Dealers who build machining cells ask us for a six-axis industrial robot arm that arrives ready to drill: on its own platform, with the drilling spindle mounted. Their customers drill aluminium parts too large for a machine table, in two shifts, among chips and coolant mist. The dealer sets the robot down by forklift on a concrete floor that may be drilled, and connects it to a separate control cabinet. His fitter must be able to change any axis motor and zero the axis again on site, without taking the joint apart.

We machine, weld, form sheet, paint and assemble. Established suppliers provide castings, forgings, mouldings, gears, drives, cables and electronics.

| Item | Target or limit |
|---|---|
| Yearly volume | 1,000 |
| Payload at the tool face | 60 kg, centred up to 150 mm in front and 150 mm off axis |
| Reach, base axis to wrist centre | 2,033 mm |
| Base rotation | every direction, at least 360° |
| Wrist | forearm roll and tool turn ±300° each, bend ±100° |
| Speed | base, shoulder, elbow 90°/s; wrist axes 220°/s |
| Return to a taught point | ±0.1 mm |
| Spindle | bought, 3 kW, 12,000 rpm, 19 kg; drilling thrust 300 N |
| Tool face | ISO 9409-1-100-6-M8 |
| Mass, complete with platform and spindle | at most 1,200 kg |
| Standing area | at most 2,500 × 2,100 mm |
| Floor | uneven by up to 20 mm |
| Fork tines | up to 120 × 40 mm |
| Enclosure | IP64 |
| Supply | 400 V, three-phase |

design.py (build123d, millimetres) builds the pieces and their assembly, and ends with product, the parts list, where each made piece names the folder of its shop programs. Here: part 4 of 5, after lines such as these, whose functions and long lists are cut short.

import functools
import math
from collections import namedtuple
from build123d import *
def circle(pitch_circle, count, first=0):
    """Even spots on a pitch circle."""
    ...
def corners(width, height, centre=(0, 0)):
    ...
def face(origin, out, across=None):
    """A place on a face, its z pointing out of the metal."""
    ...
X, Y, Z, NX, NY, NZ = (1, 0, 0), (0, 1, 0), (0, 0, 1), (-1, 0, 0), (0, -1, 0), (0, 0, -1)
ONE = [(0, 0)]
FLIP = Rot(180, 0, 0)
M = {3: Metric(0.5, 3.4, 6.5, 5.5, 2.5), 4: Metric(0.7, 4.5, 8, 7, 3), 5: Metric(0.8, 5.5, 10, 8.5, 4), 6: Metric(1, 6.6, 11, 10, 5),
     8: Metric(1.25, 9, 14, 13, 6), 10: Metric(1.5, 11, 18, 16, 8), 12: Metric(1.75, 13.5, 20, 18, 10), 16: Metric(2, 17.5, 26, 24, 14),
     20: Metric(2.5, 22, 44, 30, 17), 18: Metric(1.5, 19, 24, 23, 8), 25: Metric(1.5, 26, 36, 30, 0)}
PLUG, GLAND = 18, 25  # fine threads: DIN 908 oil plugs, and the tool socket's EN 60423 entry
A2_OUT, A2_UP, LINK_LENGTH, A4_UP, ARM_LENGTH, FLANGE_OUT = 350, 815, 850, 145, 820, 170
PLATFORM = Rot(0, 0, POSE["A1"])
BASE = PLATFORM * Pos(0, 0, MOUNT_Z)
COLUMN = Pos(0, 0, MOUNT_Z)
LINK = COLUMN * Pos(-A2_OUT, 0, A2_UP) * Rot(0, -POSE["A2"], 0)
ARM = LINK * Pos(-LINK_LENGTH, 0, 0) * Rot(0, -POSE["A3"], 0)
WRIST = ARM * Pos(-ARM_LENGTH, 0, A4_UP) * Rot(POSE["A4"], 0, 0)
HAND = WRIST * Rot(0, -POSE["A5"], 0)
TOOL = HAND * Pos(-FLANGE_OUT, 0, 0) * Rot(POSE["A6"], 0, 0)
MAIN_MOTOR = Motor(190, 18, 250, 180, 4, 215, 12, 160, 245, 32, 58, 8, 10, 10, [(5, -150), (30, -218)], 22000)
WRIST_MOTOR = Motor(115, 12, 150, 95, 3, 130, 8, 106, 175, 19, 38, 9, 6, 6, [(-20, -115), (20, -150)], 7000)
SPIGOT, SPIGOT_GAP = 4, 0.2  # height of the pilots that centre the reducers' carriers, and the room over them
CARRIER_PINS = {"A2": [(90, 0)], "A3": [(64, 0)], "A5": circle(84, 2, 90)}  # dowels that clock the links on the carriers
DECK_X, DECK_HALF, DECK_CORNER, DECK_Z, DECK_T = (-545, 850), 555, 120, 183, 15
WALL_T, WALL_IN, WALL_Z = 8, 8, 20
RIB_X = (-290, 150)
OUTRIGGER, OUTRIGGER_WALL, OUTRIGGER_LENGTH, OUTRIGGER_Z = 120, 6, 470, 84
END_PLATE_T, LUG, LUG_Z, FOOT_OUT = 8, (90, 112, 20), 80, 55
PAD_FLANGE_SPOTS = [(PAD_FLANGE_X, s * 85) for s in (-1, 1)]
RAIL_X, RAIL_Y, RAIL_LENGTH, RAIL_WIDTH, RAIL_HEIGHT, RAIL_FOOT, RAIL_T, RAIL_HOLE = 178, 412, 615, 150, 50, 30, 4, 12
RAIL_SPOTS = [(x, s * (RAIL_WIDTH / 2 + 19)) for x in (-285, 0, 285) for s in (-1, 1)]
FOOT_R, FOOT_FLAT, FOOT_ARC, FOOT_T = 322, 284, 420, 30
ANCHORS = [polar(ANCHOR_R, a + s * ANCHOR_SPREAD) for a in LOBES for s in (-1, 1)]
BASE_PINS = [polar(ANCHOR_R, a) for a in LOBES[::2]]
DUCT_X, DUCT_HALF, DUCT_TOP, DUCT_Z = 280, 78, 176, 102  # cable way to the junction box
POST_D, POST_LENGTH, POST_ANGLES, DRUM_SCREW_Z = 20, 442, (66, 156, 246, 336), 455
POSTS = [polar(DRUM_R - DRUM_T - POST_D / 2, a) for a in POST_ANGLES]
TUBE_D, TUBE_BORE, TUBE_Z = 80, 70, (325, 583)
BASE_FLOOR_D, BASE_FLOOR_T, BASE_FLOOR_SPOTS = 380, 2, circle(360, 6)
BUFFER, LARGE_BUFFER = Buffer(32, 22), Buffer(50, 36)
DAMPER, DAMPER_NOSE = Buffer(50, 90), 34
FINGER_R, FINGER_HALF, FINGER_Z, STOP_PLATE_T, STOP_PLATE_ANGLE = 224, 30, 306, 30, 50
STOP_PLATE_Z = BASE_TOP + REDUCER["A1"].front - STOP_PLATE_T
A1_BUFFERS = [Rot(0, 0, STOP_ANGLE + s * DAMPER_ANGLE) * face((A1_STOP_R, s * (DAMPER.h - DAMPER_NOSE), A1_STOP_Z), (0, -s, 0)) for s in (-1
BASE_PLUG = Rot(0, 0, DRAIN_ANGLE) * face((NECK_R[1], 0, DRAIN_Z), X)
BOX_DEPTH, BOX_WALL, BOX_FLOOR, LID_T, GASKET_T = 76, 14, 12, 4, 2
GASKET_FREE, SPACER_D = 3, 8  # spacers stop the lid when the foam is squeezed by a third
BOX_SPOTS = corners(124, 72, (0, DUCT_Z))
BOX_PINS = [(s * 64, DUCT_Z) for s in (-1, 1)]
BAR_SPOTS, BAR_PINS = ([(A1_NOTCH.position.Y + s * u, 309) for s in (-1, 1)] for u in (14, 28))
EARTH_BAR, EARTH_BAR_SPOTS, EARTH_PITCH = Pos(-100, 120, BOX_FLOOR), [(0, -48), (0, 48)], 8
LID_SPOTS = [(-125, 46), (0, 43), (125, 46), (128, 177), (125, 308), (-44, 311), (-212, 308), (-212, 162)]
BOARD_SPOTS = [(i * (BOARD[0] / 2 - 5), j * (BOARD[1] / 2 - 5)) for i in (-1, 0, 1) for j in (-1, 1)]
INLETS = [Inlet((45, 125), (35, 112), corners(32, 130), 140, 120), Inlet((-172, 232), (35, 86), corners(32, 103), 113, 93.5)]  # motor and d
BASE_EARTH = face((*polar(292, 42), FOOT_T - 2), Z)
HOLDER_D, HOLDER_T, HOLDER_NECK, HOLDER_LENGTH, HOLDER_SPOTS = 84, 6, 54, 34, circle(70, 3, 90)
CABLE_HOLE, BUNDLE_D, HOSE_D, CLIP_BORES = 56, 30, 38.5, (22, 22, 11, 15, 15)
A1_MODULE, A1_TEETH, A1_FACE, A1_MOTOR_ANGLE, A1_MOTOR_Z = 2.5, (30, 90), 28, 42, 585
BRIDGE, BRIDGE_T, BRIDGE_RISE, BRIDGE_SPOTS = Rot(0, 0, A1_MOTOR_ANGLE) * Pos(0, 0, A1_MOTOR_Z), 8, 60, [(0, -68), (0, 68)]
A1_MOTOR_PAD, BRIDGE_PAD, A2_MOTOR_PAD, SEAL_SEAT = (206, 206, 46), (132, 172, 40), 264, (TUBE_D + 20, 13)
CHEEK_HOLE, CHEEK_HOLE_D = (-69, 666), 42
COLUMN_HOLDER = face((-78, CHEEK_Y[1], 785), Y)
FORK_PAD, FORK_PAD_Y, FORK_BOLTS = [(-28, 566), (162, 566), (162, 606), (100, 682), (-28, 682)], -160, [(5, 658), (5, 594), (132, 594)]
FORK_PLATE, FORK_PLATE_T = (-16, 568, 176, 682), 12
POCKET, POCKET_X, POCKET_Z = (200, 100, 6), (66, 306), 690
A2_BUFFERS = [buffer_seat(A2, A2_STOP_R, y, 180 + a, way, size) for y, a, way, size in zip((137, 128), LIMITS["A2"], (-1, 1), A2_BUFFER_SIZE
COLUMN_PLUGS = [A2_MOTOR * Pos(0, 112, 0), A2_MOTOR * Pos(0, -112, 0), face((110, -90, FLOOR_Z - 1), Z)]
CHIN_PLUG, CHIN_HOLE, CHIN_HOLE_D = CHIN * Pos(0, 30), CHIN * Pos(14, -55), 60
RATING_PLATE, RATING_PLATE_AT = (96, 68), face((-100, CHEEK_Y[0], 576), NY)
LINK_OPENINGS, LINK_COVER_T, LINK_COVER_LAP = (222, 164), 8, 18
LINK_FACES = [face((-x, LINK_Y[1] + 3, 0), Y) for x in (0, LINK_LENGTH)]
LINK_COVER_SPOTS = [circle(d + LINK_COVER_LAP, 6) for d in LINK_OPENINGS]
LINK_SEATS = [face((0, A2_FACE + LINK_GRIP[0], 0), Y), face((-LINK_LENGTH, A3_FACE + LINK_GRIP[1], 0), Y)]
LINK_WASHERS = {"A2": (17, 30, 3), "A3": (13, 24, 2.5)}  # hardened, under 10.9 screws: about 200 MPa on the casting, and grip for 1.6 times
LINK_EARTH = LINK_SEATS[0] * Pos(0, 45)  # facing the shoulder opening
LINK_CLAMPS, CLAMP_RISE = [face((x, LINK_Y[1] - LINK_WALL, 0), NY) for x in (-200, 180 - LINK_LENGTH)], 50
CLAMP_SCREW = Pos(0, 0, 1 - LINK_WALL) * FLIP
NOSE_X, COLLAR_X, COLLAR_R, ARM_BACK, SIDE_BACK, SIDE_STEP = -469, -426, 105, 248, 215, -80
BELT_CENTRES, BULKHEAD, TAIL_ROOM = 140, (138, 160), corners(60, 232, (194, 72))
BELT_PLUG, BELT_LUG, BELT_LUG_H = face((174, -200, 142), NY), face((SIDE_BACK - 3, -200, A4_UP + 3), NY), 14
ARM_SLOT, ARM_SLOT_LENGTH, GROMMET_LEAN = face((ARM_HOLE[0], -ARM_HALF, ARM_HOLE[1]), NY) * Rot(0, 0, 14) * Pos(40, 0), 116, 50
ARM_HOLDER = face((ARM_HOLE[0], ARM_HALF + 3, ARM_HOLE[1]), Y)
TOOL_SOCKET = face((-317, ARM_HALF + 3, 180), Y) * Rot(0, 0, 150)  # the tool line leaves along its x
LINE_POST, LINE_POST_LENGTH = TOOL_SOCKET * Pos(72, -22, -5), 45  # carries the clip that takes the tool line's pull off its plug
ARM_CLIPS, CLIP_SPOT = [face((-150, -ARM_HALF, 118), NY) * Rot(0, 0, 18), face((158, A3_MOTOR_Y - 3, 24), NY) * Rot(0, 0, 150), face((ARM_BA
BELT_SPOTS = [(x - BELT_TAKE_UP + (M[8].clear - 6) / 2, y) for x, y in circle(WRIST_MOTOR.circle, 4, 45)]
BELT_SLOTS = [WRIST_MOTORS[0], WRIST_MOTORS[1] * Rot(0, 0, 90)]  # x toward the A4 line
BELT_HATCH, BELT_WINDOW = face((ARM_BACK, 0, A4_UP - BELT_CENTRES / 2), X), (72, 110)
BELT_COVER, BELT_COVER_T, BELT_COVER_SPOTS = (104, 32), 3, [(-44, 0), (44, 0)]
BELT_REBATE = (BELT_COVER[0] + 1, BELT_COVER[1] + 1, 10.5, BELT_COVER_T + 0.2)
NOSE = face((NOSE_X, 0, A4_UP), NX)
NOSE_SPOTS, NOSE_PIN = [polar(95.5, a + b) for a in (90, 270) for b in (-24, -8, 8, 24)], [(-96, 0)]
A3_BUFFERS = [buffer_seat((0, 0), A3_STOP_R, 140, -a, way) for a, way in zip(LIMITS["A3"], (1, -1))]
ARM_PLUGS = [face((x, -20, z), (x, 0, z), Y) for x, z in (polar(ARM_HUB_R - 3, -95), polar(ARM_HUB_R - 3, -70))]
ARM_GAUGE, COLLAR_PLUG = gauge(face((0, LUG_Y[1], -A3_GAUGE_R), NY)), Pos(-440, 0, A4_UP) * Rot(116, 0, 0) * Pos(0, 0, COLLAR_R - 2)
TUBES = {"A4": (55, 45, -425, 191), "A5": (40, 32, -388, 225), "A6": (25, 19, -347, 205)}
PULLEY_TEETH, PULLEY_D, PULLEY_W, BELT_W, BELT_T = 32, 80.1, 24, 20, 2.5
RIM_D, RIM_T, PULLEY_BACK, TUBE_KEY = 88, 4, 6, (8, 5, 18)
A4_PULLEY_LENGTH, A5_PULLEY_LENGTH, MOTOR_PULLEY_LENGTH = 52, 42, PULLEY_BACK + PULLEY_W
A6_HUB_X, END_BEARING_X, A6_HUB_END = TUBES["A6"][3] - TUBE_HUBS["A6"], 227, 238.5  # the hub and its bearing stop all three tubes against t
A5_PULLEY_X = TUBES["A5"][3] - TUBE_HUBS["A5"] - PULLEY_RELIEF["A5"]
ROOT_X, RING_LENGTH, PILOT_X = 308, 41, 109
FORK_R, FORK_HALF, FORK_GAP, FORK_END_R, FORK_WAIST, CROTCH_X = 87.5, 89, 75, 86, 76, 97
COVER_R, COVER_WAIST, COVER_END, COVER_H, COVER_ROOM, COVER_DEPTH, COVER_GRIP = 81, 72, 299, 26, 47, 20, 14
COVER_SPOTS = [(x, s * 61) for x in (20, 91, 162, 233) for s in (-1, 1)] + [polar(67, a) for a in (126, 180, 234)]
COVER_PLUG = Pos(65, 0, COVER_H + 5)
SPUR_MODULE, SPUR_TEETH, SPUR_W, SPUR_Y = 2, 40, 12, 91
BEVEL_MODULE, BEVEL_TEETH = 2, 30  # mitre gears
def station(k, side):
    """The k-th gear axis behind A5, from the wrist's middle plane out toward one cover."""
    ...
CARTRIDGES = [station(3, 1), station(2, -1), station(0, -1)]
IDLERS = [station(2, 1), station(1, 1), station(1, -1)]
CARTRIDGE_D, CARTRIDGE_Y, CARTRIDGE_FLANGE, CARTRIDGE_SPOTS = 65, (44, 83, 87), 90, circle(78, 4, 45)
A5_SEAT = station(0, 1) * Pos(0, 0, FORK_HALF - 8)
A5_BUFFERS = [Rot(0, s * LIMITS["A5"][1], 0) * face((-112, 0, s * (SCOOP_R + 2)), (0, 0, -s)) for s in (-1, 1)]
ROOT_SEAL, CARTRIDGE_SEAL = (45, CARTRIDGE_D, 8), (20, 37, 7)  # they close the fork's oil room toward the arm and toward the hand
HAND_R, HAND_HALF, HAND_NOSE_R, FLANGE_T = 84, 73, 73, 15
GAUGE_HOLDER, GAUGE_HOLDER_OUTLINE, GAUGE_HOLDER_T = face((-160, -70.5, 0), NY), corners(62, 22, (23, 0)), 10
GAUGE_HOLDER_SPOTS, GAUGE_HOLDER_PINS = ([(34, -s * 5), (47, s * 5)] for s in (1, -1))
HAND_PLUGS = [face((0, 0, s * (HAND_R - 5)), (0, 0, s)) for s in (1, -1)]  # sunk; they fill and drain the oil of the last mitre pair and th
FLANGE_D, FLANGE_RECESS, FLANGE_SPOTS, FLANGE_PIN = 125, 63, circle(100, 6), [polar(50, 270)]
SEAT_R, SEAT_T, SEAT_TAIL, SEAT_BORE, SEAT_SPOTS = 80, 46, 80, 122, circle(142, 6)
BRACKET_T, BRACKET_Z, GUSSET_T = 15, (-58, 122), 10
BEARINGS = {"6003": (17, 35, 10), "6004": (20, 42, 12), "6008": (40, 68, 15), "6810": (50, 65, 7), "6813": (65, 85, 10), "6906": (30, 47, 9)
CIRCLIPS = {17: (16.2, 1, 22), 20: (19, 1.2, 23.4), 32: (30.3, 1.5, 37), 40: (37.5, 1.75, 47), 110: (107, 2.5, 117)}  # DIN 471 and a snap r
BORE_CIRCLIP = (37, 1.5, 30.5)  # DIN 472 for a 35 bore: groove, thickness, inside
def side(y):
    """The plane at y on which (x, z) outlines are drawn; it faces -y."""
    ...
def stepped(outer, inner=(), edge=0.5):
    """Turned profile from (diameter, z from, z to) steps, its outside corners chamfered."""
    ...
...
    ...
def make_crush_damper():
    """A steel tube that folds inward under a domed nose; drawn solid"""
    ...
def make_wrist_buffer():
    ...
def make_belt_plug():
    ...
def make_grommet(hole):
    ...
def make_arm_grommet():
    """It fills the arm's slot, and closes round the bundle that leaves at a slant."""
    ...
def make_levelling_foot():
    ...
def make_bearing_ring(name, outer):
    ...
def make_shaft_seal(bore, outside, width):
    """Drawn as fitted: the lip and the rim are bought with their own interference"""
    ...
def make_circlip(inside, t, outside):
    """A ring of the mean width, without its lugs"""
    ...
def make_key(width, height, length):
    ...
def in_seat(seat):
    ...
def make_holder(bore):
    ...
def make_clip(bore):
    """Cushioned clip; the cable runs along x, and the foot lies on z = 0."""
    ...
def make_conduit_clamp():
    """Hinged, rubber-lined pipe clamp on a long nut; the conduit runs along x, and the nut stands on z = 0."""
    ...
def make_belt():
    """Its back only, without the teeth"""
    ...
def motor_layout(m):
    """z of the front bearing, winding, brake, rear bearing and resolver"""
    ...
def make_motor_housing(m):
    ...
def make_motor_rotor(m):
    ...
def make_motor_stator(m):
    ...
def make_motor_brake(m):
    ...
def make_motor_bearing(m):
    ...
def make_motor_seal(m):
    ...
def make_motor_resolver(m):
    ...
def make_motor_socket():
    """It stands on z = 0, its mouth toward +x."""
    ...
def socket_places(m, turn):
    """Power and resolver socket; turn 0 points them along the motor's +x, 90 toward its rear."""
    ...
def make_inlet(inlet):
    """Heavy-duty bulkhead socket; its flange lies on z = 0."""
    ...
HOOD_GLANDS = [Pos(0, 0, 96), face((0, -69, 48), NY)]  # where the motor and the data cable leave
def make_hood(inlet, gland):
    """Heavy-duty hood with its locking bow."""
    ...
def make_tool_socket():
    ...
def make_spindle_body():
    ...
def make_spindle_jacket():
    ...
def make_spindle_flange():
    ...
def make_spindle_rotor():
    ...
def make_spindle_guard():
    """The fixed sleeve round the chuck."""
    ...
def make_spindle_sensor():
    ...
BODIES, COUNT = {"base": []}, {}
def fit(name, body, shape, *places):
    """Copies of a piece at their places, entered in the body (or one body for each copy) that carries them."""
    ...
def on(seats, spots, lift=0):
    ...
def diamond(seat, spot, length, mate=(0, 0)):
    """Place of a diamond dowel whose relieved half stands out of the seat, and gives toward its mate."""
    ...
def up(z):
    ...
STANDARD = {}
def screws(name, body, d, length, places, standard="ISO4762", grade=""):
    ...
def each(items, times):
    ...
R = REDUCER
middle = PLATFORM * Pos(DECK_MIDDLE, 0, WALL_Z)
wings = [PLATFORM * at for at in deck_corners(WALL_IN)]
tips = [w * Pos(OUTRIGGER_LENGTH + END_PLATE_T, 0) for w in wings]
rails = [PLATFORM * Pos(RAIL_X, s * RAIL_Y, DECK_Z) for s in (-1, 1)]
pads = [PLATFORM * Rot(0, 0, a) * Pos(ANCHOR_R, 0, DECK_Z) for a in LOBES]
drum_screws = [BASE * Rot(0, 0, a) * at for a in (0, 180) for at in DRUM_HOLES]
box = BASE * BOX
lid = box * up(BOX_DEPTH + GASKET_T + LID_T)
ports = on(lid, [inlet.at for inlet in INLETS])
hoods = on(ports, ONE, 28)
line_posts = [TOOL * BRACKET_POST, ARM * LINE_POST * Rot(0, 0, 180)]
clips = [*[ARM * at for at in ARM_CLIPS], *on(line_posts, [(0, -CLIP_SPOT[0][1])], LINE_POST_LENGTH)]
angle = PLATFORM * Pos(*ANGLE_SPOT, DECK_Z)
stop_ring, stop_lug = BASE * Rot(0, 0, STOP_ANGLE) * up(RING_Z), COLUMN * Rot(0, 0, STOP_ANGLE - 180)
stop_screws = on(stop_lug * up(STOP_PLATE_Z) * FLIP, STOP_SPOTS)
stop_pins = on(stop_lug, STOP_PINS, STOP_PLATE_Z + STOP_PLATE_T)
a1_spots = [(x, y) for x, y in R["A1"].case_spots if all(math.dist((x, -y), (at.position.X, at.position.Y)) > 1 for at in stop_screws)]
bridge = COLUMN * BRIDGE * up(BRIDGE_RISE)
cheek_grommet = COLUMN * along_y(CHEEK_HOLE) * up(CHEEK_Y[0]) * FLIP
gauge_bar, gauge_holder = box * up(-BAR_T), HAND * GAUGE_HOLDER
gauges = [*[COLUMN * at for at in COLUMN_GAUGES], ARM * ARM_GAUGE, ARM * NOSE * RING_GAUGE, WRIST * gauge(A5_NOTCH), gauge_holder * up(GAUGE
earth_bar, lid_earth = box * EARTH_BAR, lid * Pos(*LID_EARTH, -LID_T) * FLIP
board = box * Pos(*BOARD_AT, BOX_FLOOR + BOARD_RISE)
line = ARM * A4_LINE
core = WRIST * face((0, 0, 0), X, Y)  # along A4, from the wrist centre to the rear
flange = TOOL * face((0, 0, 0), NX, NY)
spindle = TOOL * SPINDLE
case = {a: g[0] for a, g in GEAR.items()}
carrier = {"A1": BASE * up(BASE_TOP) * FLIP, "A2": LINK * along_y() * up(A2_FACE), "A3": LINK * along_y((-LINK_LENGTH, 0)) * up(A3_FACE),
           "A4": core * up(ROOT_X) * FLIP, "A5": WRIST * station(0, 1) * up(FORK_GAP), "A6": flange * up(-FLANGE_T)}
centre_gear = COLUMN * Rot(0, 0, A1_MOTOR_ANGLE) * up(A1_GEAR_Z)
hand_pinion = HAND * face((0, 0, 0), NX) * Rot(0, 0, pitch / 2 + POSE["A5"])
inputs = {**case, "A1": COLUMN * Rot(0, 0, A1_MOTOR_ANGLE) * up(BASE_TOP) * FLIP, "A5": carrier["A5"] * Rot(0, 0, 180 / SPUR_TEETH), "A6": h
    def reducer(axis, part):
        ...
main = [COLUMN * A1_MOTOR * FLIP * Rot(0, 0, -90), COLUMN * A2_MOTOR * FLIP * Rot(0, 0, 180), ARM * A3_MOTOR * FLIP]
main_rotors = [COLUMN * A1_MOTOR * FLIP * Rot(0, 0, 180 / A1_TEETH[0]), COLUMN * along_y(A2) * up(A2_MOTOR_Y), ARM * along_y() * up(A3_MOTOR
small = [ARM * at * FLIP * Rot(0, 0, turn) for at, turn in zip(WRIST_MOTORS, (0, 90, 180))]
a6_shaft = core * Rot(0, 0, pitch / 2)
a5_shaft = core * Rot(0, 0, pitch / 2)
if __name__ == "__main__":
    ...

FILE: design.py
    small_rotors = [*small[:2], a6_shaft * up(ARM_LENGTH + ARM_BACK) * FLIP]
    MOTORS = {"Main": (MAIN_MOTOR, main, main_rotors, ["column", "column", "arm"], ["A1 rotor", "A2 rotor", "A3 rotor"], (0, 180, 0)),
              "Wrist": (WRIST_MOTOR, small, small_rotors, ["arm"] * 3, ["A4 rotor", "A5 rotor", "A6 shaft"], (-90, -90, 180))}
    sockets = {kind: [at * s for at, turn in zip(v[1], v[5]) for s in socket_places(v[0], turn)] for kind, v in MOTORS.items()}

    def motor(kind, part):
        m, places, rotors, bodies, rotor_bodies, _ = MOTORS[kind]
        front, _, _, rear, _ = motor_layout(m)
        make, bodies, places = {
            "housing": (make_motor_housing, bodies, places), "stator": (make_motor_stator, bodies, places), "brake": (make_motor_brake, bodies, places),
            "resolver": (make_motor_resolver, bodies, places), "rotor": (make_motor_rotor, rotor_bodies, rotors),
            "bearing": (make_motor_bearing, each(bodies, 2), [at * up(z) for at in places for z in (0, rear[0] - front[0])]),
            "seal": (make_motor_seal, bodies, [at * up(m.spigot) * FLIP for at in places]),
            "socket": (lambda _: make_motor_socket(), each(bodies, 2), sockets[kind])}[part]
        return fit(f"{kind} motor {part}", bodies, make(m), *places)

    sleeves = on(main_rotors[1:], ONE, MAIN_MOTOR.shoulder)
    pinion = main_rotors[0] * up(MAIN_MOTOR.shoulder + A1_PINION_LENGTH) * FLIP
    main_washers = [pinion * up(A1_PINION_SINK) * FLIP, *on(sleeves, ONE, SLEEVE_HUB)]
    belt_rotors = ["A4 rotor", "A5 rotor"]
    pulleys = [at * up(WRIST_MOTOR.shoulder) for at in small[:2]]
    a4_pulley = line * up(BULKHEAD[1] - BEARINGS["6813"][2])
    a5_pulley = a5_shaft * up(ARM_LENGTH + A5_PULLEY_X)
    end_bearing = a6_shaft * up(ARM_LENGTH + END_BEARING_X)
    tubes = {"A4": line * up(TUBES["A4"][2]), "A5": a5_shaft * up(A5_STUB), "A6": a6_shaft * up(A6_STUB)}
    cartridges = [WRIST * c for c in CARTRIDGES]
    cross = ["A5 cross shaft", "A6 cross shaft", "A6 centre shaft"]
    cartridge_bearings = [c * up(z) for c in cartridges for z in (CARTRIDGE_Y[0], CARTRIDGE_Y[2] - 12)]
    idlers = [WRIST * at * Rot(0, 0, turn * 180 / SPUR_TEETH) for at, turn in zip(IDLERS, (1, 0, 1))]
    idler_bodies = ["A5 rear idler", "A5 front idler", "A6 idler"]
    a5_input = inputs["A5"] * up(-FORK_GAP)
    covers = [WRIST * station(0, s) * up(FORK_HALF) for s in (-1, 1)]
    trunnion = HAND * station(0, -1) * up(HAND_HALF - 19)
    link_covers = [LINK * f for f in LINK_FACES]
    link_earth = LINK * LINK_EARTH
    link_clamps = [LINK * at for at in LINK_CLAMPS]
    link_seats = {axis: LINK * at for axis, at in zip(LINK_WASHERS, LINK_SEATS)}
    belt_screws = on([ARM * at for at in BELT_SLOTS], BELT_SPOTS, WRIST_MOTOR.flange)
    belt_cover = ARM * BELT_HATCH * up(-BELT_REBATE[3])
    hollow = a5_shaft * up(A5_APEX)
    mitres, mitre_bodies = [a6_shaft * up(A6_APEX), hand_pinion, *cartridges], ["A6 shaft", "A6 input", *cross]
    bundle_holders = [box * Pos(0, DUCT_Z) * FLIP, bridge * up(BRIDGE_T)]
    hose_holders = [COLUMN * COLUMN_HOLDER, *[c * up(LINK_COVER_T) for c in link_covers], ARM * ARM_HOLDER]
    hose_bodies = ["column", "link arm", "link arm", "arm"]
    pocket_plate = COLUMN * face((0, FORK_PAD_Y, 0), NY)
    pocket_y = FORK_PAD_Y - FORK_PLATE_T

    assembly = Compound(children=[
        *fit("Deck", "base", make_deck(), PLATFORM * up(DECK_Z - DECK_T)),  # Deck
        *fit("Side wall", "base", make_side_wall(), middle, middle * Rot(0, 0, 180)),  # Side wall
        *fit("Cross wall", "base", make_cross_wall(), *[PLATFORM * face((x, 0, WALL_Z + WALL_HEIGHT / 2), X) for x in (DECK_X[0] + WALL_IN, DECK_X[1] - WALL_IN - WALL_T)]),  # Cross wall
        *fit("Deck rib", "base", make_deck_rib(), *[PLATFORM * face((x, 0, WALL_Z + WALL_HEIGHT / 2), X) for x in RIB_X]),  # Deck rib
        *fit("Corner plate", "base", make_corner_plate(), *[w * Pos(-WALL_T, 0, OUTRIGGER_Z + s * (OUTRIGGER - OUTRIGGER_WALL) / 2 - WALL_T / 2) for w in wings for s in (1, -1)]),  # Corner plate
        *fit("Outrigger", "base", make_outrigger(), *[w * face((0, 0, OUTRIGGER_Z), X) for w in wings]),  # Outrigger
        *fit("Outrigger cap", "base", make_outrigger_cap(), *[w * face((OUTRIGGER_LENGTH, 0, OUTRIGGER_Z), X) for w in wings]),  # Outrigger cap
        *fit("Foot lug", "base", make_foot_lug(), *on(tips, [(LUG[0] / 2, 0)], LUG_Z)),  # Foot lug
        *fit("Levelling foot", "base", make_levelling_foot(), *on(tips, [(FOOT_OUT, 0)])),  # Levelling foot
        *fit("Foot nut", "base", make_nut(20), *on(tips, [(FOOT_OUT, 0)], LUG_Z + LUG[2])),  # Foot nut
        *fit("Front pad", "base", make_front_pad(), pads[1]),  # Front pad
        *fit("Rear pad", "base", make_rear_pad(), *pads[::2]),  # Rear pad
        *fit("Fork rail", "base", make_fork_rail(), *rails),  # Fork rail
        *fit("Pad flange", "base", make_pad_flange(), PLATFORM * up(DECK_Z)),  # Pad flange
        *fit("Angle bracket", "base", make_angle_bracket(), angle),  # Angle bracket
        *screws("Rail bolt", "base", 10, 16, [*on(rails, RAIL_SPOTS, RAIL_T), angle * up(4), *on(PLATFORM, PAD_FLANGE_SPOTS, DECK_Z + RAIL_T)], "ISO4017"),  # Rail bolt
        *fit("Base frame", "base", make_base_frame(), BASE),  # Base frame
        *fit("Base pin", "base", make_dowel(16, 50), BASE * Pos(*BASE_PINS[0], -25)),  # Base pin
        *fit("Diamond pin", "base", make_diamond_pin(), BASE * Pos(*BASE_PINS[1], -25)),  # Diamond pin
        *fit("Stop ring", "stop ring", make_stop_ring(), stop_ring),  # Stop ring
        *fit("Stop plate", "column", make_stop_plate(), stop_lug * up(STOP_PLATE_Z)),  # Stop plate
        *fit("Stop finger", "column", make_stop_finger(), stop_lug * side(FINGER_HALF).location),  # Stop finger
        *fit("Anchor washer", "base", ring(21, 37, 0, 3), *on(BASE, ANCHORS, FOOT_T - 2)),  # Anchor washer
        *screws("Anchor bolt", "base", 20, 60, on(BASE, ANCHORS, FOOT_T + 1), "ISO4017"),  # Anchor bolt
        *fit("Drum post", "base", make_drum_post(), *[BASE * Pos(*p, FOOT_T - 2) * Rot(0, 0, a) for p, a in zip(POSTS, POST_ANGLES)]),  # Drum post
        *screws("Post screw", "base", 8, 30, [at * FLIP for at in on(BASE, POSTS, 10)]),  # Post screw
        *fit("Front drum half", "base", make_drum_half(False), BASE * Rot(0, 0, 180)),  # Front drum half
        *fit("Rear drum half", "base", make_drum_half(True), BASE),  # Rear drum half
        *screws("Drum screw", "base", 6, 12, drum_screws, "ISO7380"),  # Drum screw
        *fit("Cable tube", "base", make_cable_tube(), BASE * up(TUBE_Z[0])),  # Cable tube
        *fit("Tube liner", "base", make_tube_liner(), BASE),  # Tube liner
        *fit("Base floor", "base", make_base_floor(), BASE * FLIP),  # Base floor
        *screws("Floor screw", "base", 5, 12, on(BASE * FLIP, BASE_FLOOR_SPOTS, BASE_FLOOR_T), "ISO7380"),  # Floor screw
        *fit("Junction box", "base", make_junction_box(), box),  # Junction box
        *screws("Box screw", "base", 8, 25, on(box, BOX_SPOTS, BOX_FLOOR)),  # Box screw
        *fit("Box grommet", "base", make_grommet(CABLE_HOLE), box * Pos(0, DUCT_Z, BOX_FLOOR + 2)),  # Box grommet
        *fit("Gauge bar", "base", make_gauge_bar(), gauge_bar),  # Gauge bar
        *screws("Gauge bar screw", "base", 6, 20, [at * FLIP for at in on(gauge_bar, BAR_SPOTS)]),  # Gauge bar screw
        *fit("Dowel 5x16", ["base", "base", "hand"], make_dowel(5, 16), *on(box, [BAR_PINS[0], BOX_PINS[0]], -8), *on(gauge_holder, GAUGE_HOLDER_PINS[:1], -8)),  # Dowel 5x16
        *fit("Diamond dowel 5x16", ["base", "base", "hand"], make_diamond_dowel(5, 16), *on(box, [BAR_PINS[1], BOX_PINS[1]], -8), diamond(gauge_holder, GAUGE_HOLDER_PINS[1], 16, GAUGE_HOLDER_PINS[0])),  # Diamond dowel 5x16
        *fit("Earth bar", "base", make_earth_bar(), earth_bar),  # Earth bar
        *screws("Earth bar screw", "base", 4, 16, on(earth_bar, EARTH_BAR_SPOTS, 10)),  # Earth bar screw

        *fit("Resolver board", "base", make_resolver_board(), board),  # Resolver board
        *screws("Board screw", "base", 3, 8, on(board, BOARD_SPOTS, 1.6)),  # Board screw
        *fit("Box gasket", "base", make_box_gasket(), box * up(BOX_DEPTH)),  # Box gasket
        *fit("Box lid", "base", make_box_lid(), lid * up(-LID_T)),  # Box lid
        *fit("Lid spacer", "base", ring(5.3, SPACER_D, 0, GASKET_T), *on(box, LID_SPOTS, BOX_DEPTH)),  # Lid spacer
        *screws("Lid screw", "base", 5, 16, on(lid, LID_SPOTS)),  # Lid screw
        *fit("Power socket", "base", make_inlet(INLETS[0]), ports[0]),  # Power socket
        *fit("Data socket", "base", make_inlet(INLETS[1]), ports[1]),  # Data socket
        *screws("Socket screw", "base", 4, 8, [at for p, inlet in zip(ports, INLETS) for at in on(p, inlet.spots, 4)]),  # Socket screw
        *fit("Motor plug", "base", make_hood(INLETS[0], HOOD_GLANDS[0]), hoods[0]),  # Motor plug
        *fit("Data plug", "base", make_hood(INLETS[1], HOOD_GLANDS[1]), hoods[1]),  # Data plug
        *fit("Base earth bolt", "base", make_earth_screw(8), BASE * BASE_EARTH * up(2)),  # Base earth bolt
        *fit("Link earth screw", "link arm", make_earth_screw(5), link_earth * up(1)),  # Link earth screw
        *fit("Lid earth screw", "base", make_earth_screw(5), lid_earth * up(1)),  # Lid earth screw
        *fit("Box gland", "base", make_holder(BUNDLE_D), bundle_holders[0]),  # Box gland
        *fit("Bundle holder", "column", make_holder(BUNDLE_D), bundle_holders[1]),  # Bundle holder
        *fit("Hose holder", hose_bodies[:2] + hose_bodies[3:], make_holder(HOSE_D), *hose_holders[:2], hose_holders[3]),  # Hose holder
        *fit("Hose swivel", "link arm", make_holder(HOSE_D + 1), hose_holders[2]),  # Hose swivel
        *fit("Conduit clamp", "link arm", make_conduit_clamp(), *link_clamps),  # Conduit clamp
        *screws("Conduit clamp screw", "link arm", 8, 30, [at * CLAMP_SCREW for at in link_clamps]),  # Conduit clamp screw
        *screws("Holder screw", each(["base", "column", *hose_bodies], 3), 5, 14, on(bundle_holders + hose_holders, HOLDER_SPOTS, HOLDER_T)),  # Holder screw
        *fit("Bundle clip", "arm", make_clip(CLIP_BORES[0]), *clips[:2]),  # Bundle clip
        *fit("Branch clip", "arm", make_clip(CLIP_BORES[2]), clips[2]),  # Branch clip
        *fit("Line clip", ["flange", "arm"], make_clip(CLIP_BORES[3]), *clips[3:]),  # Line clip
        *fit("Line post", ["flange", "arm"], make_spacer(LINE_POST_LENGTH, 6), *line_posts),  # Line post
        *fit("Arm grommet", "arm", make_arm_grommet(), ARM * ARM_SLOT),  # Arm grommet
        *screws("Clip screw", ["arm"] * 3 + ["flange", "arm"], 6, 12, on(clips, CLIP_SPOT, 3)),  # Clip screw
        *reducer("A1", "case"),  # A1 reducer case
        *reducer("A1", "seal"),  # A1 reducer seal
        *reducer("A1", "main bearing"),  # A1 reducer main bearing
        *reducer("A1", "carrier"),  # A1 reducer carrier
        *reducer("A1", "front disc"),  # A1 reducer front disc
        *reducer("A1", "rear disc"),  # A1 reducer rear disc
        *reducer("A1", "input bearing"),  # A1 reducer input bearing
        *reducer("A1", "eccentric shaft"),  # A1 reducer eccentric shaft
        *reducer("A2", "case"),  # A2 reducer case
        *reducer("A2", "seal"),  # A2 reducer seal
        *reducer("A2", "main bearing"),  # A2 reducer main bearing
        *reducer("A2", "carrier"),  # A2 reducer carrier
        *reducer("A2", "front disc"),  # A2 reducer front disc
        *reducer("A2", "rear disc"),  # A2 reducer rear disc
        *reducer("A2", "input bearing"),  # A2 reducer input bearing
        *reducer("A2", "eccentric shaft"),  # A2 reducer eccentric shaft
        *reducer("A3", "case"),  # A3 reducer case
        *reducer("A3", "seal"),  # A3 reducer seal
        *reducer("A3", "main bearing"),  # A3 reducer main bearing
        *reducer("A3", "carrier"),  # A3 reducer carrier
        *reducer("A3", "front disc"),  # A3 reducer front disc
        *reducer("A3", "rear disc"),  # A3 reducer rear disc
        *reducer("A3", "input bearing"),  # A3 reducer input bearing
        *reducer("A3", "eccentric shaft"),  # A3 reducer eccentric shaft
        *reducer("A4", "case"),  # A4 reducer case
        *reducer("A4", "seal"),  # A4 reducer seal
        *reducer("A4", "rear seal"),  # A4 reducer rear seal
        *reducer("A4", "input seal"),  # A4 reducer input seal
        *reducer("A4", "main bearing"),  # A4 reducer main bearing
        *reducer("A4", "carrier"),  # A4 reducer carrier
        *reducer("A4", "front disc"),  # A4 reducer front disc
        *reducer("A4", "rear disc"),  # A4 reducer rear disc
        *reducer("A4", "input bearing"),  # A4 reducer input bearing
        *reducer("A4", "eccentric shaft"),  # A4 reducer eccentric shaft
        *reducer("A5", "case"),  # A5 reducer case
        *reducer("A5", "seal"),  # A5 reducer seal
        *reducer("A5", "main bearing"),  # A5 reducer main bearing
        *reducer("A5", "carrier"),  # A5 reducer carrier
        *reducer("A5", "front disc"),  # A5 reducer front disc
        *reducer("A5", "rear disc"),  # A5 reducer rear disc
        *reducer("A5", "input bearing"),  # A5 reducer input bearing
        *reducer("A5", "eccentric shaft"),  # A5 reducer eccentric shaft
        *reducer("A6", "case"),  # A6 reducer case
        *reducer("A6", "seal"),  # A6 reducer seal
        *reducer("A6", "main bearing"),  # A6 reducer main bearing
        *reducer("A6", "carrier"),  # A6 reducer carrier
        *reducer("A6", "front disc"),  # A6 reducer front disc
        *reducer("A6", "rear disc"),  # A6 reducer rear disc
        *reducer("A6", "input bearing"),  # A6 reducer input bearing
        *reducer("A6", "eccentric shaft"),  # A6 reducer eccentric shaft
        *motor("Main", "housing"),  # Main motor housing
        *motor("Main", "stator"),  # Main motor stator
        *motor("Main", "brake"),  # Main motor brake
        *motor("Main", "resolver"),  # Main motor resolver
        *motor("Main", "bearing"),  # Main motor bearing
        *motor("Main", "seal"),  # Main motor seal
        *motor("Main", "socket"),  # Main motor socket
        *motor("Main", "rotor"),  # Main motor rotor
        *motor("Wrist", "housing"),  # Wrist motor housing
        *motor("Wrist", "stator"),  # Wrist motor stator
        *motor("Wrist", "brake"),  # Wrist motor brake
        *motor("Wrist", "resolver"),  # Wrist motor resolver
        *motor("Wrist", "bearing"),  # Wrist motor bearing
        *motor("Wrist", "socket"),  # Wrist motor socket
        *motor("Wrist", "rotor"),  # Wrist motor rotor
        *screws("A1 carrier screw", "base", 16, 130, on(carrier["A1"] * FLIP, R["A1"].out_spots, R["A1"].length - 18)),  # A1 carrier screw
        *screws("A1 case screw", "column", 12, 50, on(case["A1"], a1_spots, -R["A1"].front)),  # A1 case screw
        *screws("Stop screw", "column", 12, 80, stop_screws),  # Stop screw
        *fit("Stop dowel", "column", make_pull_dowel(12, 40, 6), *[at * FLIP * up(-20) for at in stop_pins]),  # Stop dowel
        *fit("Centre gear", "A1 input", make_centre_gear(), centre_gear),  # Centre gear
        *fit("Circlip 110", "A1 input", make_circlip(*CIRCLIPS[110]), centre_gear * up(A1_FACE - 2)),  # Circlip 110
        *fit("A1 pinion", "A1 rotor", make_a1_pinion(), pinion),  # A1 pinion
        *fit("Pinion washer", MOTORS["Main"][4], make_end_washer("main"), *main_washers),  # Pinion washer
        *screws("Pinion screw", "A1 rotor", 10, 60, on(main_washers[0], ONE, END_WASHERS["main"][2])),  # Pinion screw
        *fit("Rotating column", "column", make_rotating_column(), COLUMN),  # Rotating column
        *fit("Tube seal", "column", make_shaft_seal(TUBE_D, SEAL_SEAT[0], 10), COLUMN * up(A1_MOTOR_Z - SEAL_SEAT[1])),  # Tube seal
        *fit("Rating plate", "column", plate(corners(*RATING_PLATE), 1, 4), COLUMN * RATING_PLATE_AT),  # Rating plate
        *fit("Cheek grommet", "column", make_grommet(CHEEK_HOLE_D), cheek_grommet),  # Cheek grommet
        *fit("Bridge post", "column", make_spacer(BRIDGE_RISE, 8), *on(COLUMN * BRIDGE, BRIDGE_SPOTS)),  # Bridge post
        *fit("Cable bridge", "column", make_cable_bridge(), bridge),  # Cable bridge
        *screws("Bridge screw", "column", 8, 20, on(bridge, BRIDGE_SPOTS, BRIDGE_T)),  # Bridge screw
        *screws("Main motor screw", each(MOTORS["Main"][3], 4), 12, 35, on([at * FLIP for at in main], circle(MAIN_MOTOR.circle, 4, 45), MAIN_MOTOR.flange)),  # Main motor screw
        *fit("Input sleeve", ["A2 rotor", "A3 rotor"], make_input_sleeve(), *sleeves),  # Input sleeve
        *screws("Sleeve screw", ["A2 rotor", "A3 rotor"], 10, 30, on(main_washers[1:], ONE, END_WASHERS["main"][2])),  # Sleeve screw
        *fit("Pocket plate", "column", make_pocket_plate(), pocket_plate),  # Pocket plate
        *fit("Fork pocket", "column", make_fork_pocket(), COLUMN * face((POCKET_X[0], pocket_y - POCKET[0] / 2, POCKET_Z), X)),  # Fork pocket
        *fit("Pocket gusset", "column", make_pocket_gusset(), COLUMN * face((FORK_PLATE[2] - 8, pocket_y, POCKET_Z - POCKET[1] / 2), NX, NY)),  # Pocket gusset
        *screws("Pocket bolt", "column", 16, 35, on(pocket_plate, FORK_BOLTS, FORK_PLATE_T), "ISO4017"),  # Pocket bolt
        *screws("A2 case screw", "column", 12, 55, on(case["A2"], R["A2"].case_spots, -R["A2"].front)),  # A2 case screw
        *fit("Link arm", "link arm", make_link_arm(), LINK),  # Link arm
        *fit("A2 carrier washer", "link arm", ring(*LINK_WASHERS["A2"][:2], 0, LINK_WASHERS["A2"][2]), *on(link_seats["A2"], R["A2"].out_spots)),  # A2 carrier washer
        *fit("A3 carrier washer", "link arm", ring(*LINK_WASHERS["A3"][:2], 0, LINK_WASHERS["A3"][2]), *on(link_seats["A3"], R["A3"].out_spots)),  # A3 carrier washer
        *screws("A2 carrier screw", "link arm", 16, 65, on(link_seats["A2"], R["A2"].out_spots, LINK_WASHERS["A2"][2]), grade="10.9"),  # A2 carrier screw
        *screws("A3 carrier screw", "link arm", 12, 50, on(link_seats["A3"], R["A3"].out_spots, LINK_WASHERS["A3"][2]), grade="10.9"),  # A3 carrier screw
        *fit("Shoulder cover", "link arm", make_link_cover(0), link_covers[0]),  # Shoulder cover
        *fit("Elbow cover", "link arm", make_link_cover(1), link_covers[1]),  # Elbow cover
        *screws("Link cover screw", "link arm", 6, 20, [at for c, spots in zip(link_covers, LINK_COVER_SPOTS) for at in on(c, spots, LINK_COVER_T)]),  # Link cover screw
        *fit("Arm housing", "arm", make_arm_housing(), ARM),  # Arm housing
        *screws("A3 case screw", "arm", 10, 45, on(case["A3"], R["A3"].case_spots, -R["A3"].front)),  # A3 case screw
        *fit("Stop buffer", ["column", "arm", "arm"], make_buffer(BUFFER), COLUMN * A2_BUFFERS[0], *[ARM * at for at in A3_BUFFERS]),  # Stop buffer
        *fit("Large buffer", "column", make_buffer(LARGE_BUFFER), COLUMN * A2_BUFFERS[1]),  # Large buffer
        *fit("Crush damper", "base", make_crush_damper(), *[BASE * at for at in A1_BUFFERS]),  # Crush damper
        *fit("Oil plug", ["column"] * 3 + each(["arm", "wrist"], 2) + ["base", "hand", "hand"], make_oil_plug(), *[COLUMN * at for at in COLUMN_PLUGS], *[ARM * at for at in ARM_PLUGS], *[c * COVER_PLUG for c in covers], BASE * BASE_PLUG, *[HAND * at for at in HAND_PLUGS]),  # Oil plug
        *fit("Gauge cartridge", each(["column", "arm"], 2) + ["wrist", "hand"], make_gauge_cartridge(), *gauges),  # Gauge cartridge
        *fit("Gauge holder", "hand", make_gauge_holder(), gauge_holder),  # Gauge holder
        *screws("Gauge holder screw", "hand", 4, 16, on(gauge_holder, GAUGE_HOLDER_SPOTS, GAUGE_HOLDER_T)),  # Gauge holder screw
        *fit("Capped plug", ["column", "arm"], make_capped_plug(), COLUMN * CHIN_PLUG, ARM * COLLAR_PLUG),  # Capped plug
        *fit("Belt plug", "arm", make_belt_plug(), ARM * BELT_PLUG),  # Belt plug
        *fit("Belt cover", "arm", make_belt_cover(), belt_cover),  # Belt cover
        *screws("Belt cover screw", "arm", 4, 10, on(belt_cover, BELT_COVER_SPOTS, BELT_COVER_T)),  # Belt cover screw
        *fit("Tool socket", "arm", make_tool_socket(), ARM * TOOL_SOCKET),  # Tool socket
        *screws("Wrist motor screw", "arm", 8, 25, on(small[2] * FLIP, circle(WRIST_MOTOR.circle, 4, 45), WRIST_MOTOR.flange)),  # Wrist motor screw
        *fit("Belt motor washer", "arm", ring(6.4, 18, 0, 1.6), *belt_screws),  # Belt motor washer
        *screws("Belt motor screw", "arm", 6, 25, on(belt_screws, ONE, 1.6)),  # Belt motor screw
        *fit("Motor pulley", belt_rotors, make_pulley("motor"), *pulleys),  # Motor pulley
        *fit("Pulley washer", belt_rotors, make_end_washer("wrist"), *on(pulleys, ONE, MOTOR_PULLEY_LENGTH)),  # Pulley washer
        *screws("Pulley screw", belt_rotors, 6, 16, on(pulleys, ONE, MOTOR_PULLEY_LENGTH + END_WASHERS["wrist"][2])),  # Pulley screw
        *fit("Toothed belt", "arm", make_belt(), *[line * Rot(0, 0, a) * up(x - WRIST_MOTOR.shoulder - PULLEY_BACK - (PULLEY_W + BELT_W) / 2) for a, x in ((180, SIDE_BACK), (270, ARM_BACK))]),  # Toothed belt
        *fit("A4 pulley", "A4 tube", make_pulley("A4"), a4_pulley),  # A4 pulley
        *fit("A5 pulley", "A5 tube", make_pulley("A5"), a5_pulley),  # A5 pulley
        *fit("A4 drive tube", "A4 tube", make_drive_tube("A4"), tubes["A4"]),  # A4 drive tube
        *fit("A5 drive tube", "A5 tube", make_drive_tube("A5"), tubes["A5"]),  # A5 drive tube
        *fit("A6 drive tube", "A6 shaft", make_drive_tube("A6"), tubes["A6"]),  # A6 drive tube
        *fit("A6 hub", "A6 shaft", make_a6_hub(), a6_shaft * up(ARM_LENGTH + A6_HUB_X)),  # A6 hub
        *fit("Key 8x5x18", ["A4 tube", "A5 tube", "A5 tube"], make_key(*TUBE_KEY), *[tubes[a] * in_seat(tube_sizes(a)[1][0]) for a in ("A4", "A5")], hollow * in_seat(HOLLOW_SHAFT_SEATS[1])),  # Key 8x5x18
        *fit("Bearing 6813 outer", ["arm", "hand"], make_bearing_ring("6813", True), a4_pulley, trunnion),  # Bearing 6813 outer
        *fit("Bearing 6813 inner", ["A4 tube", "wrist"], make_bearing_ring("6813", False), a4_pulley, trunnion),  # Bearing 6813 inner
        *fit("Bearing 6810 outer", "A4 tube", make_bearing_ring("6810", True), a5_pulley),  # Bearing 6810 outer
        *fit("Bearing 6810 inner", "A5 tube", make_bearing_ring("6810", False), a5_pulley),  # Bearing 6810 inner
        *fit("Bearing 6906 outer", "A5 tube", make_bearing_ring("6906", True), end_bearing),  # Bearing 6906 outer
        *fit("Bearing 6906 inner", "A6 shaft", make_bearing_ring("6906", False), end_bearing),  # Bearing 6906 inner
        *fit("Wrist ring", "arm", make_wrist_ring(), ARM * NOSE),  # Wrist ring
        *screws("Wrist ring screw", "arm", 8, 50, on(ARM * NOSE, NOSE_SPOTS, RING_LENGTH - 9)),  # Wrist ring screw
        *screws("A4 case screw", "arm", 6, 30, on(case["A4"] * FLIP, R["A4"].case_spots, R["A4"].back)),  # A4 case screw
        *screws("A4 carrier screw", "wrist", 8, 90, on(carrier["A4"] * FLIP, R["A4"].out_spots, R["A4"].length - 10)),  # A4 carrier screw
        *fit("Wrist fork", "wrist", make_wrist_fork(), WRIST),  # Wrist fork
        *fit("Wrist cover", "wrist", make_wrist_cover(), *covers),  # Wrist cover
        *screws("Wrist cover screw", "wrist", 6, 25, on(covers, COVER_SPOTS, COVER_GRIP)),  # Wrist cover screw
        *fit("Wrist buffer", "wrist", make_wrist_buffer(), *[WRIST * at for at in A5_BUFFERS]),  # Wrist buffer
        *fit("Hollow bevel shaft", "A5 tube", make_hollow_bevel_shaft(), hollow),  # Hollow bevel shaft
        *fit("Hollow bevel pinion", "A5 tube", make_bevel_pinion(32, HOLLOW_KEYWAY), hollow),  # Hollow bevel pinion
        *fit("Key 5x3x14", "A5 tube", make_key(5, 3, 14), hollow * in_seat(HOLLOW_SHAFT_SEATS[0])),  # Key 5x3x14
        *fit("Shim 32", "A5 tube", ring(32.1, 40, 0, SHIM), hollow * up(BEVEL_BACK), hollow * up(BEVEL_CLIP)),  # Shim 32
        *fit("Circlip 32", "A5 tube", make_circlip(*CIRCLIPS[32]), hollow * up(BEVEL_CLIP - CIRCLIPS[32][1])),  # Circlip 32
        *fit("Root seal", "wrist", make_shaft_seal(*ROOT_SEAL), core * up(ROOT_X + SPIGOT - 15 - ROOT_SEAL[2])),  # Root seal
        *fit("Bearing 6008 outer", "wrist", make_bearing_ring("6008", True), core * up(ROOT_X + SPIGOT - 15)),  # Bearing 6008 outer
        *fit("Bearing 6008 inner", "A5 tube", make_bearing_ring("6008", False), core * up(ROOT_X + SPIGOT - 15)),  # Bearing 6008 inner
        *fit("Shim 62", "wrist", ring(*ROOT_SHIM, 0, SPIGOT_GAP), core * up(ROOT_X + SPIGOT)),  # Shim 62
        *fit("Circlip 40", "A5 tube", make_circlip(*CIRCLIPS[40]), core * up(ROOT_X + SPIGOT)),  # Circlip 40
        *fit("Needle bearing", "A5 tube", ring(*NEEDLE_CUP), hollow * up(NEEDLE_SEAT[1] + 1)),  # Needle bearing
        *fit("Input seal", "A5 tube", make_shaft_seal(20, 26, 4), hollow * up(NEEDLE_SEAT[2] - 4)),  # Input seal
        *fit("A6 input shaft", "A6 shaft", make_a6_input_shaft(), a6_shaft),  # A6 input shaft
        *fit("Key 5x5x14", mitre_bodies, make_key(5, 5, 14), *[at * in_seat(BEVEL_SEAT) for at in mitres]),  # Key 5x5x14
        *fit("Key 6x4x20", "A6 shaft", make_key(6, 4, 20), a6_shaft * in_seat(A6_INPUT_SEATS[1])),  # Key 6x4x20
        *fit("Bevel pinion", mitre_bodies, make_bevel_pinion(17, BEVEL_KEYWAY), *mitres),  # Bevel pinion
        *fit("Shim 17", each(mitre_bodies, 2), ring(17.1, 24, 0, SHIM), *[at * up(z) for at in mitres for z in (BEVEL_BACK, BEVEL_CLIP)]),  # Shim 17
        *fit("Circlip 17", mitre_bodies, make_circlip(*CIRCLIPS[17]), core * up(PILOT_X - 1), *on(mitres[1:], ONE, BEVEL_CLIP - 1)),  # Circlip 17
        *fit("Gear spacer", "A6 shaft", make_gear_spacer(), core * up(PILOT_BACK)),  # Gear spacer
        *fit("Shim 35", "wrist", ring(29, 34.9, 0, SHIM), core * up(PILOT_X - SHIM)),  # Shim 35
        *fit("Bore circlip 35", "wrist", make_circlip(*BORE_CIRCLIP[::-1]), core * up(PILOT_CLIP_X)),  # Bore circlip 35
        *fit("Bearing 6003 outer", "wrist", make_bearing_ring("6003", True), core * up(PILOT_X)),  # Bearing 6003 outer
        *fit("Bearing 6003 inner", "A6 shaft", make_bearing_ring("6003", False), core * up(PILOT_X)),  # Bearing 6003 inner
        *fit("Sealing cap", "wrist", turned(stepped([(35, 0, 6)], [(0, 0, 2), (30, 2, 6)])), core * up(CROTCH_X + 1)),  # Sealing cap
        *fit("Bearing cartridge", "wrist", make_bearing_cartridge(), *cartridges),  # Bearing cartridge
        *fit("Cartridge seal", "wrist", make_shaft_seal(*CARTRIDGE_SEAL), cartridges[2] * up(CARTRIDGE_Y[2] - 15) * FLIP),  # Cartridge seal
        *screws("Cartridge screw", "wrist", 5, 12, on(cartridges, CARTRIDGE_SPOTS, CARTRIDGE_Y[2]), "ISO7380"),  # Cartridge screw
        *fit("Bevel shaft", cross, make_bevel_shaft(), *cartridges),  # Bevel shaft
        *fit("Bearing 6004 outer", ["wrist"] * 6 + idler_bodies, make_bearing_ring("6004", True), *cartridge_bearings, *on(idlers, ONE, SPUR_Y)),  # Bearing 6004 outer
        *fit("Bearing 6004 inner", each(cross, 2) + ["wrist"] * 3, make_bearing_ring("6004", False), *cartridge_bearings, *on(idlers, ONE, SPUR_Y)),  # Bearing 6004 inner
        *fit("A5 input shaft", "A5 input", make_a5_input_shaft(), a5_input),  # A5 input shaft
        *screws("A5 input screw", "A5 input", 5, 60, [a5_input * up(A5_SCREW_SEAT)]),  # A5 input screw
        *fit("Spur gear", [*cross, "A5 input"], make_spur_gear(), *cartridges, a5_input),  # Spur gear
        *fit("Key 6x6x14", [*cross, "A5 input", "A5 input"], make_key(6, 6, 14), *[at * in_seat(SPUR_SEAT) for at in cartridges], *[a5_input * in_seat(s) for s in A5_INPUT_SEATS]),  # Key 6x6x14
        *fit("Idler pin", "wrist", make_idler_pin(), *idlers),  # Idler pin
        *fit("Idler gear", idler_bodies, make_idler_gear(), *idlers),  # Idler gear
        *fit("Circlip 20", [*cross, "A5 input"] + ["wrist"] * 3, make_circlip(*CIRCLIPS[20]), *on([*cartridges, a5_input, *idlers], ONE, SPUR_TOP)),  # Circlip 20
        *screws("A5 carrier screw", "wrist", 8, 20, on(WRIST * A5_SEAT, R["A5"].out_spots)),  # A5 carrier screw
        *fit("Pull dowel", "wrist", make_locating_dowel(8, 20, 5), *on(carrier["A5"], CARRIER_PINS["A5"][:1], -10)),  # Pull dowel

        *fit("Diamond pull dowel", "wrist", make_diamond_dowel(8, 20, 5), carrier["A5"] * Pos(*CARRIER_PINS["A5"][1], -10) * Rot(0, 0, 90)),  # Diamond pull dowel
        *fit("Dowel 8x20", ["flange", "arm"], make_dowel(8, 20), *on(flange, FLANGE_PIN, -8), *on(ARM * NOSE, NOSE_PIN, -10)),  # Dowel 8x20
        *fit("Diamond dowel 8x20", "link arm", make_diamond_dowel(8, 20), *[diamond(carrier[axis], *CARRIER_PINS[axis], 20) for axis in link_seats]),  # Diamond dowel 8x20
        *fit("Swivel housing", "hand", make_swivel_housing(), HAND),  # Swivel housing
        *fit("Swivel seal", "hand", make_shaft_seal(65, 85, 8), trunnion * up(10.5)),  # Swivel seal
        *screws("A5 case screw", "hand", 6, 40, on(case["A5"], R["A5"].case_spots, -10)),  # A5 case screw
        *screws("A6 case screw", "hand", 6, 25, on(case["A6"], R["A6"].case_spots, -R["A6"].front)),  # A6 case screw
        *fit("Tool flange", "flange", make_tool_flange(), flange),  # Tool flange
        *screws("Flange screw", "flange", 6, 16, on(flange, R["A6"].out_spots, -7)),  # Flange screw
        *fit("Bracket plate", "flange", make_bracket_plate(), flange),  # Bracket plate
        *fit("Bracket gusset", "flange", make_bracket_gusset(), *[TOOL * side(y).location for y in (GUSSET_T - SEAT_R, SEAT_R)]),  # Bracket gusset
        *fit("Spindle seat", "flange", make_spindle_seat(), spindle),  # Spindle seat
        *screws("Bracket screw", "flange", 8, 25, on(flange, FLANGE_SPOTS, BRACKET_T)),  # Bracket screw
        *fit("Spindle body", "flange", make_spindle_body(), spindle),  # Spindle body
        *fit("Spindle flange", "flange", make_spindle_flange(), spindle),  # Spindle flange
        *fit("Spindle jacket", "flange", make_spindle_jacket(), spindle),  # Spindle jacket
        *fit("Spindle nose ring", "flange", ring(96, 104, -212, -190), spindle),  # Spindle nose ring
        *fit("Spindle guard", "flange", make_spindle_guard(), spindle),  # Spindle guard
        *fit("Spindle sensor", "flange", make_spindle_sensor(), spindle),  # Spindle sensor
        *fit("Spindle rotor", "spindle rotor", make_spindle_rotor(), spindle),  # Spindle rotor
        *screws("Spindle screw", "flange", 6, 30, on(spindle * FLIP, SEAT_SPOTS, 18)),  # Spindle screw
    ])

    # ============================================================ Product
    ORANGE, BLACK, DARK, GREY = "#e06a14 paint", "#141414 paint", "#2b2d26 paint", "#80858a paint"
    S235, A356, IRON, GEAR_STEEL, C45, ALLOY, AL = "mild steel S235", "aluminium A356", "ductile iron", "case-hardening steel 16MnCr5", "steel C45", "alloy steel 42CrMo4", "aluminium 6061-T6"
    MADE = [
        (S235, DARK, ["Deck", "Side wall", "Cross wall", "Deck rib", "Corner plate", "Outrigger", "Outrigger cap", "Foot lug", "Front pad", "Rear pad", "Fork rail", "Pad flange"]),
        (IRON, ORANGE, ["Base frame"]),
        (A356, ORANGE, ["Rotating column", "Link arm", "Arm housing", "Wrist fork", "Wrist cover", "Swivel housing"]),
        (A356, DARK, ["Junction box"]),
        ("steel DC01", BLACK, ["Front drum half", "Rear drum half", "Base floor"]),
        (S235, BLACK, ["Box lid", "Gauge bar", "Pocket plate", "Fork pocket", "Pocket gusset"]),
        (S235, ORANGE, ["Shoulder cover", "Elbow cover", "Belt cover"]),
        (S235, "zinc steel", ["Drum post", "Cable bridge", "Gauge holder", "Pulley washer"]),
        ("structural steel S355", "zinc steel", ["Pinion washer"]),
        ("structural steel S355", "steel", ["Cable tube", "A4 drive tube", "A5 drive tube", "A6 drive tube", "Gear spacer"]),
        ("structural steel S355", BLACK, ["Stop ring", "Stop plate", "Stop finger"]),
        ("hardened shaft steel", "steel", ["A6 input shaft"]),
        (GEAR_STEEL, "steel", ["Centre gear", "A1 pinion", "Bevel shaft", "Hollow bevel shaft"]),
        (C45, "steel", ["Motor pulley", "A4 pulley", "A5 pulley", "Bearing cartridge", "Idler pin"]),
        (ALLOY, "steel", ["Input sleeve", "A5 input shaft", "A6 hub", "Tool flange"]),
        (AL, ORANGE, ["Wrist ring"]),
        (AL, GREY, ["Bracket plate", "Bracket gusset", "Spindle seat"]),
        ("foam", "black rubber", ["Box gasket"]),
        ("acetal (POM)", "black plastic", ["Tube liner"]),
        ("FR4", "green plastic", ["Resolver board"]),
    ]
    pieces = {name: {"folder": name.lower().replace(" ", "_"), "material": material, "finish": finish} for material, finish, names in MADE for name in names}
    pieces.update(STANDARD)
    pieces["Wrist cover screw"]["finish"] = "zinc steel"

    def stud(d, length, start=0):
        return [{"male": True, "d": d, "pitch": M[d].pitch, "from": [0, 0, start], "to": [0, 0, start - length]}]

    def bought(name, finish="steel", material="steel", **more):
        return {"bought": name, "finish": finish, "material": material, **more}

    def rubber(name, **more):
        return bought(name, "black rubber", "rubber NBR", **more)

    pieces.update({
        "Levelling foot": bought("levelling foot M20 x 125, base 80, 20 kN", "blackened steel", threads=stud(20, 124, 170)),
        "Foot nut": {"bought": "ISO4032 M20"}, "Lid spacer": bought("spacer 5.3x8x2", "zinc steel"), "Anchor washer": {"bought": "ISO7089 M20"},
        "Base pin": {"bought": "ISO2338 16x50"}, "Dowel 8x20": {"bought": "ISO2338 8x20"},
        "Pull dowel": bought("hardened round locating pin 8x20, shank p6 with inside thread M5"), "Stop dowel": bought("hardened pull dowel ISO 8735 12x40 with inside thread M6"),
        "Diamond pin": bought("flat-sided locating pin 16x50"), "Dowel 5x16": {"bought": "ISO2338 5x16"}, "Angle bracket": bought("steel angle bracket 60x42x70x4", "zinc steel"),
        **{f"Diamond dowel {size}": bought(f"hardened diamond locating pin {size}, shank p6") for size in ("5x16", "8x20")},
        "Diamond pull dowel": bought("hardened diamond locating pin 8x20, shank p6 with inside thread M5"),
        "A2 carrier washer": bought("hardened washer 17x30x3, 300 HV"), "A3 carrier washer": bought("hardened washer 13x24x2.5, 300 HV"), "Belt motor washer": bought("large hardened washer 6.4x18x1.6, 300 HV"),
        "Rating plate": bought("self-adhesive rating plate 96x68", "aluminium", "aluminium"), "Earth bar": bought("earth bar with 10 screw terminals to 10 mm2", "brass", "brass"),
        **{name: bought(f"hexagon spacer M8 / M{d} x {length}", "zinc steel", threads=[*stud(8, 9), {**stud(d, 2 * d, length)[0], "male": False}])
           for name, d, length in (("Bridge post", 8, BRIDGE_RISE), ("Line post", 6, LINE_POST_LENGTH))},
        **{name: bought(f"hardened and ground Zerol mitre gear, module {BEVEL_MODULE}, {BEVEL_TEETH} teeth, grade 6, from a matched pair, keyed bore {bore}") for name, bore in (("Bevel pinion", 17), ("Hollow bevel pinion", 32))},
        **{name: bought(f"hardened and ground spur gear, module {SPUR_MODULE}, {SPUR_TEETH} teeth, grade 5, {bore}") for name, bore in (("Spur gear", "keyed bore 20"), ("Idler gear", "bore 42 N6"))},
        "Shim 17": bought("shim pack 17x24, ten leaves of 0.05"), "Shim 32": bought("shim pack 32x40, ten leaves of 0.05"), "Shim 35": bought("shim pack 29x35, ten leaves of 0.05"),
        "Shim 62": bought("shim pack 62x78, four leaves of 0.05"),
        **dict.fromkeys(("Power socket", "Motor plug"), bought("heavy-duty connector size 24B, 46 poles and earth, 16 A 500 V", "#77766a paint", "aluminium", grams=350)),
        **dict.fromkeys(("Data socket", "Data plug"), bought("heavy-duty connector size 16B, 6 poles and earth", "#77766a paint", "aluminium", grams=270)),
        **{name: bought(f"earth screw M{d}x{length} with captive serrated lock washer", "zinc steel", threads=stud(d, length - t))
           for name, d in (("Link earth screw", 5), ("Lid earth screw", 5), ("Base earth bolt", 8)) for length, _, t in [EARTH_SCREWS[d]]},
        "Bundle holder": bought(f"split flanged cable holder {BUNDLE_D}", "black plastic", "PA6"),
        "Box gland": bought(f"split flanged cable gland {BUNDLE_D} with gel insert and flange seal, IP66", "black plastic", "PA6"),
        "Hose swivel": bought("split flanged swivel guide, in which a conduit NW 29 turns freely", "black plastic", "PA6"),
        "Hose holder": bought("split flanged conduit holder NW 29", "black plastic", "PA6"),
        "Conduit clamp": bought("rubber-lined pipe clamp for conduit NW 29, on a long nut M8", "zinc steel", grams=90, threads=[{**stud(8, 16, 16)[0], "male": False}]),
        **{f"{kind} clip": bought(f"cushioned cable clip DIN 3016 {bore}", "zinc steel") for kind, bore in zip(("Bundle", "Branch", "Line"), CLIP_BORES[1:])},
        "Tube seal": rubber("radial shaft seal 80x100x10"), "Swivel seal": rubber("radial shaft seal 65x85x8"), "Arm grommet": rubber("split oval cable grommet 116x56, IP65"),
        **{name: bought("FKM radial shaft seal {}x{}x{}".format(*size), "black rubber", "rubber FKM") for name, size in (("Input seal", (20, 26, 4)), ("Root seal", ROOT_SEAL), ("Cartridge seal", CARTRIDGE_SEAL))},
        "Sealing cap": rubber("sealing end cap 35x6"), "Belt plug": rubber("blanking plug 40"), "Box grommet": rubber("push-in open grommet 56"), "Cheek grommet": rubber("push-in open grommet 42"),
        "Toothed belt": rubber("toothed belt HTD 536-8M-20", grams=65),
        # They stop an axis that is jogged past its limit. After a blow at speed, buffer and stop are inspected and renewed.
        **{name: rubber(f"polyurethane buffer {size.d}x{size.h} with stud M10", threads=stud(10, 14)) for name, size in (("Stop buffer", BUFFER), ("Large buffer", LARGE_BUFFER))},
        "Wrist buffer": rubber("polyurethane buffer 14x4 with stud M5", threads=stud(5, 6)),
        "Crush damper": bought(f"single-use crush damper {DAMPER.d}x{DAMPER.h} with stud M10, 82 kN over 55 mm, 4.5 kJ", "zinc steel", grams=500, threads=stud(10, 14)),
        "Oil plug": bought("magnetic oil plug DIN 908 M18x1.5 with sealing ring", ORANGE, threads=stud(PLUG, 12)),
        "Gauge cartridge": bought("mastering gauge cartridge M8 with cap, pin stroke 5", "zinc steel", threads=stud(8, 8)),
        "Capped plug": bought("capped screw plug M8 for an accessory thread", "zinc steel", threads=stud(8, 8)),
        "Tool socket": bought("M17 panel socket with crimp contacts, thread M25x1.5", "zinc steel", "brass", grams=70, threads=stud(GLAND, 16)),
        "Needle bearing": bought("drawn cup needle roller bearing HK2012, 20x26x12", grams=14),
        **{f"Circlip {d}": bought(f"external circlip {d} x {CIRCLIPS[d][1]}", "blackened steel", "spring steel", flexible=True) for d in CIRCLIPS},
        "Bore circlip 35": bought("internal circlip DIN 472 35 x 1.5", "blackened steel", "spring steel", flexible=True),
        **{name: bought(f"parallel key DIN 6885 {name[4:]}") for name in COUNT if name.startswith("Key ")},
        **{f"Bearing {n} {which}": entry for n, entry in (("6003", {"bought": "BEARING 6003"}), ("6004", bought("open deep groove ball bearing 6004 C3"))) for which in ("inner", "outer")},
        **{f"Bearing {n} {which}": bought(f"deep groove ball bearing {n}-2RZ C3") for n in ("6008", "6810", "6813", "6906") for which in ("inner", "outer")},
        **{f"Spindle {part}": bought("drilling spindle motor 400 V 3 kW 12000 rpm with nose sensors, guarded chuck and drill", finish, grams=grams) for part, finish, grams in
           (("body", BLACK, 11000), ("flange", "steel", 2600), ("jacket", "steel", 900), ("nose ring", "steel", 200), ("guard", "steel", 100), ("sensor", "#1746a8 paint", 300), ("rotor", "steel", 4000))},
    })
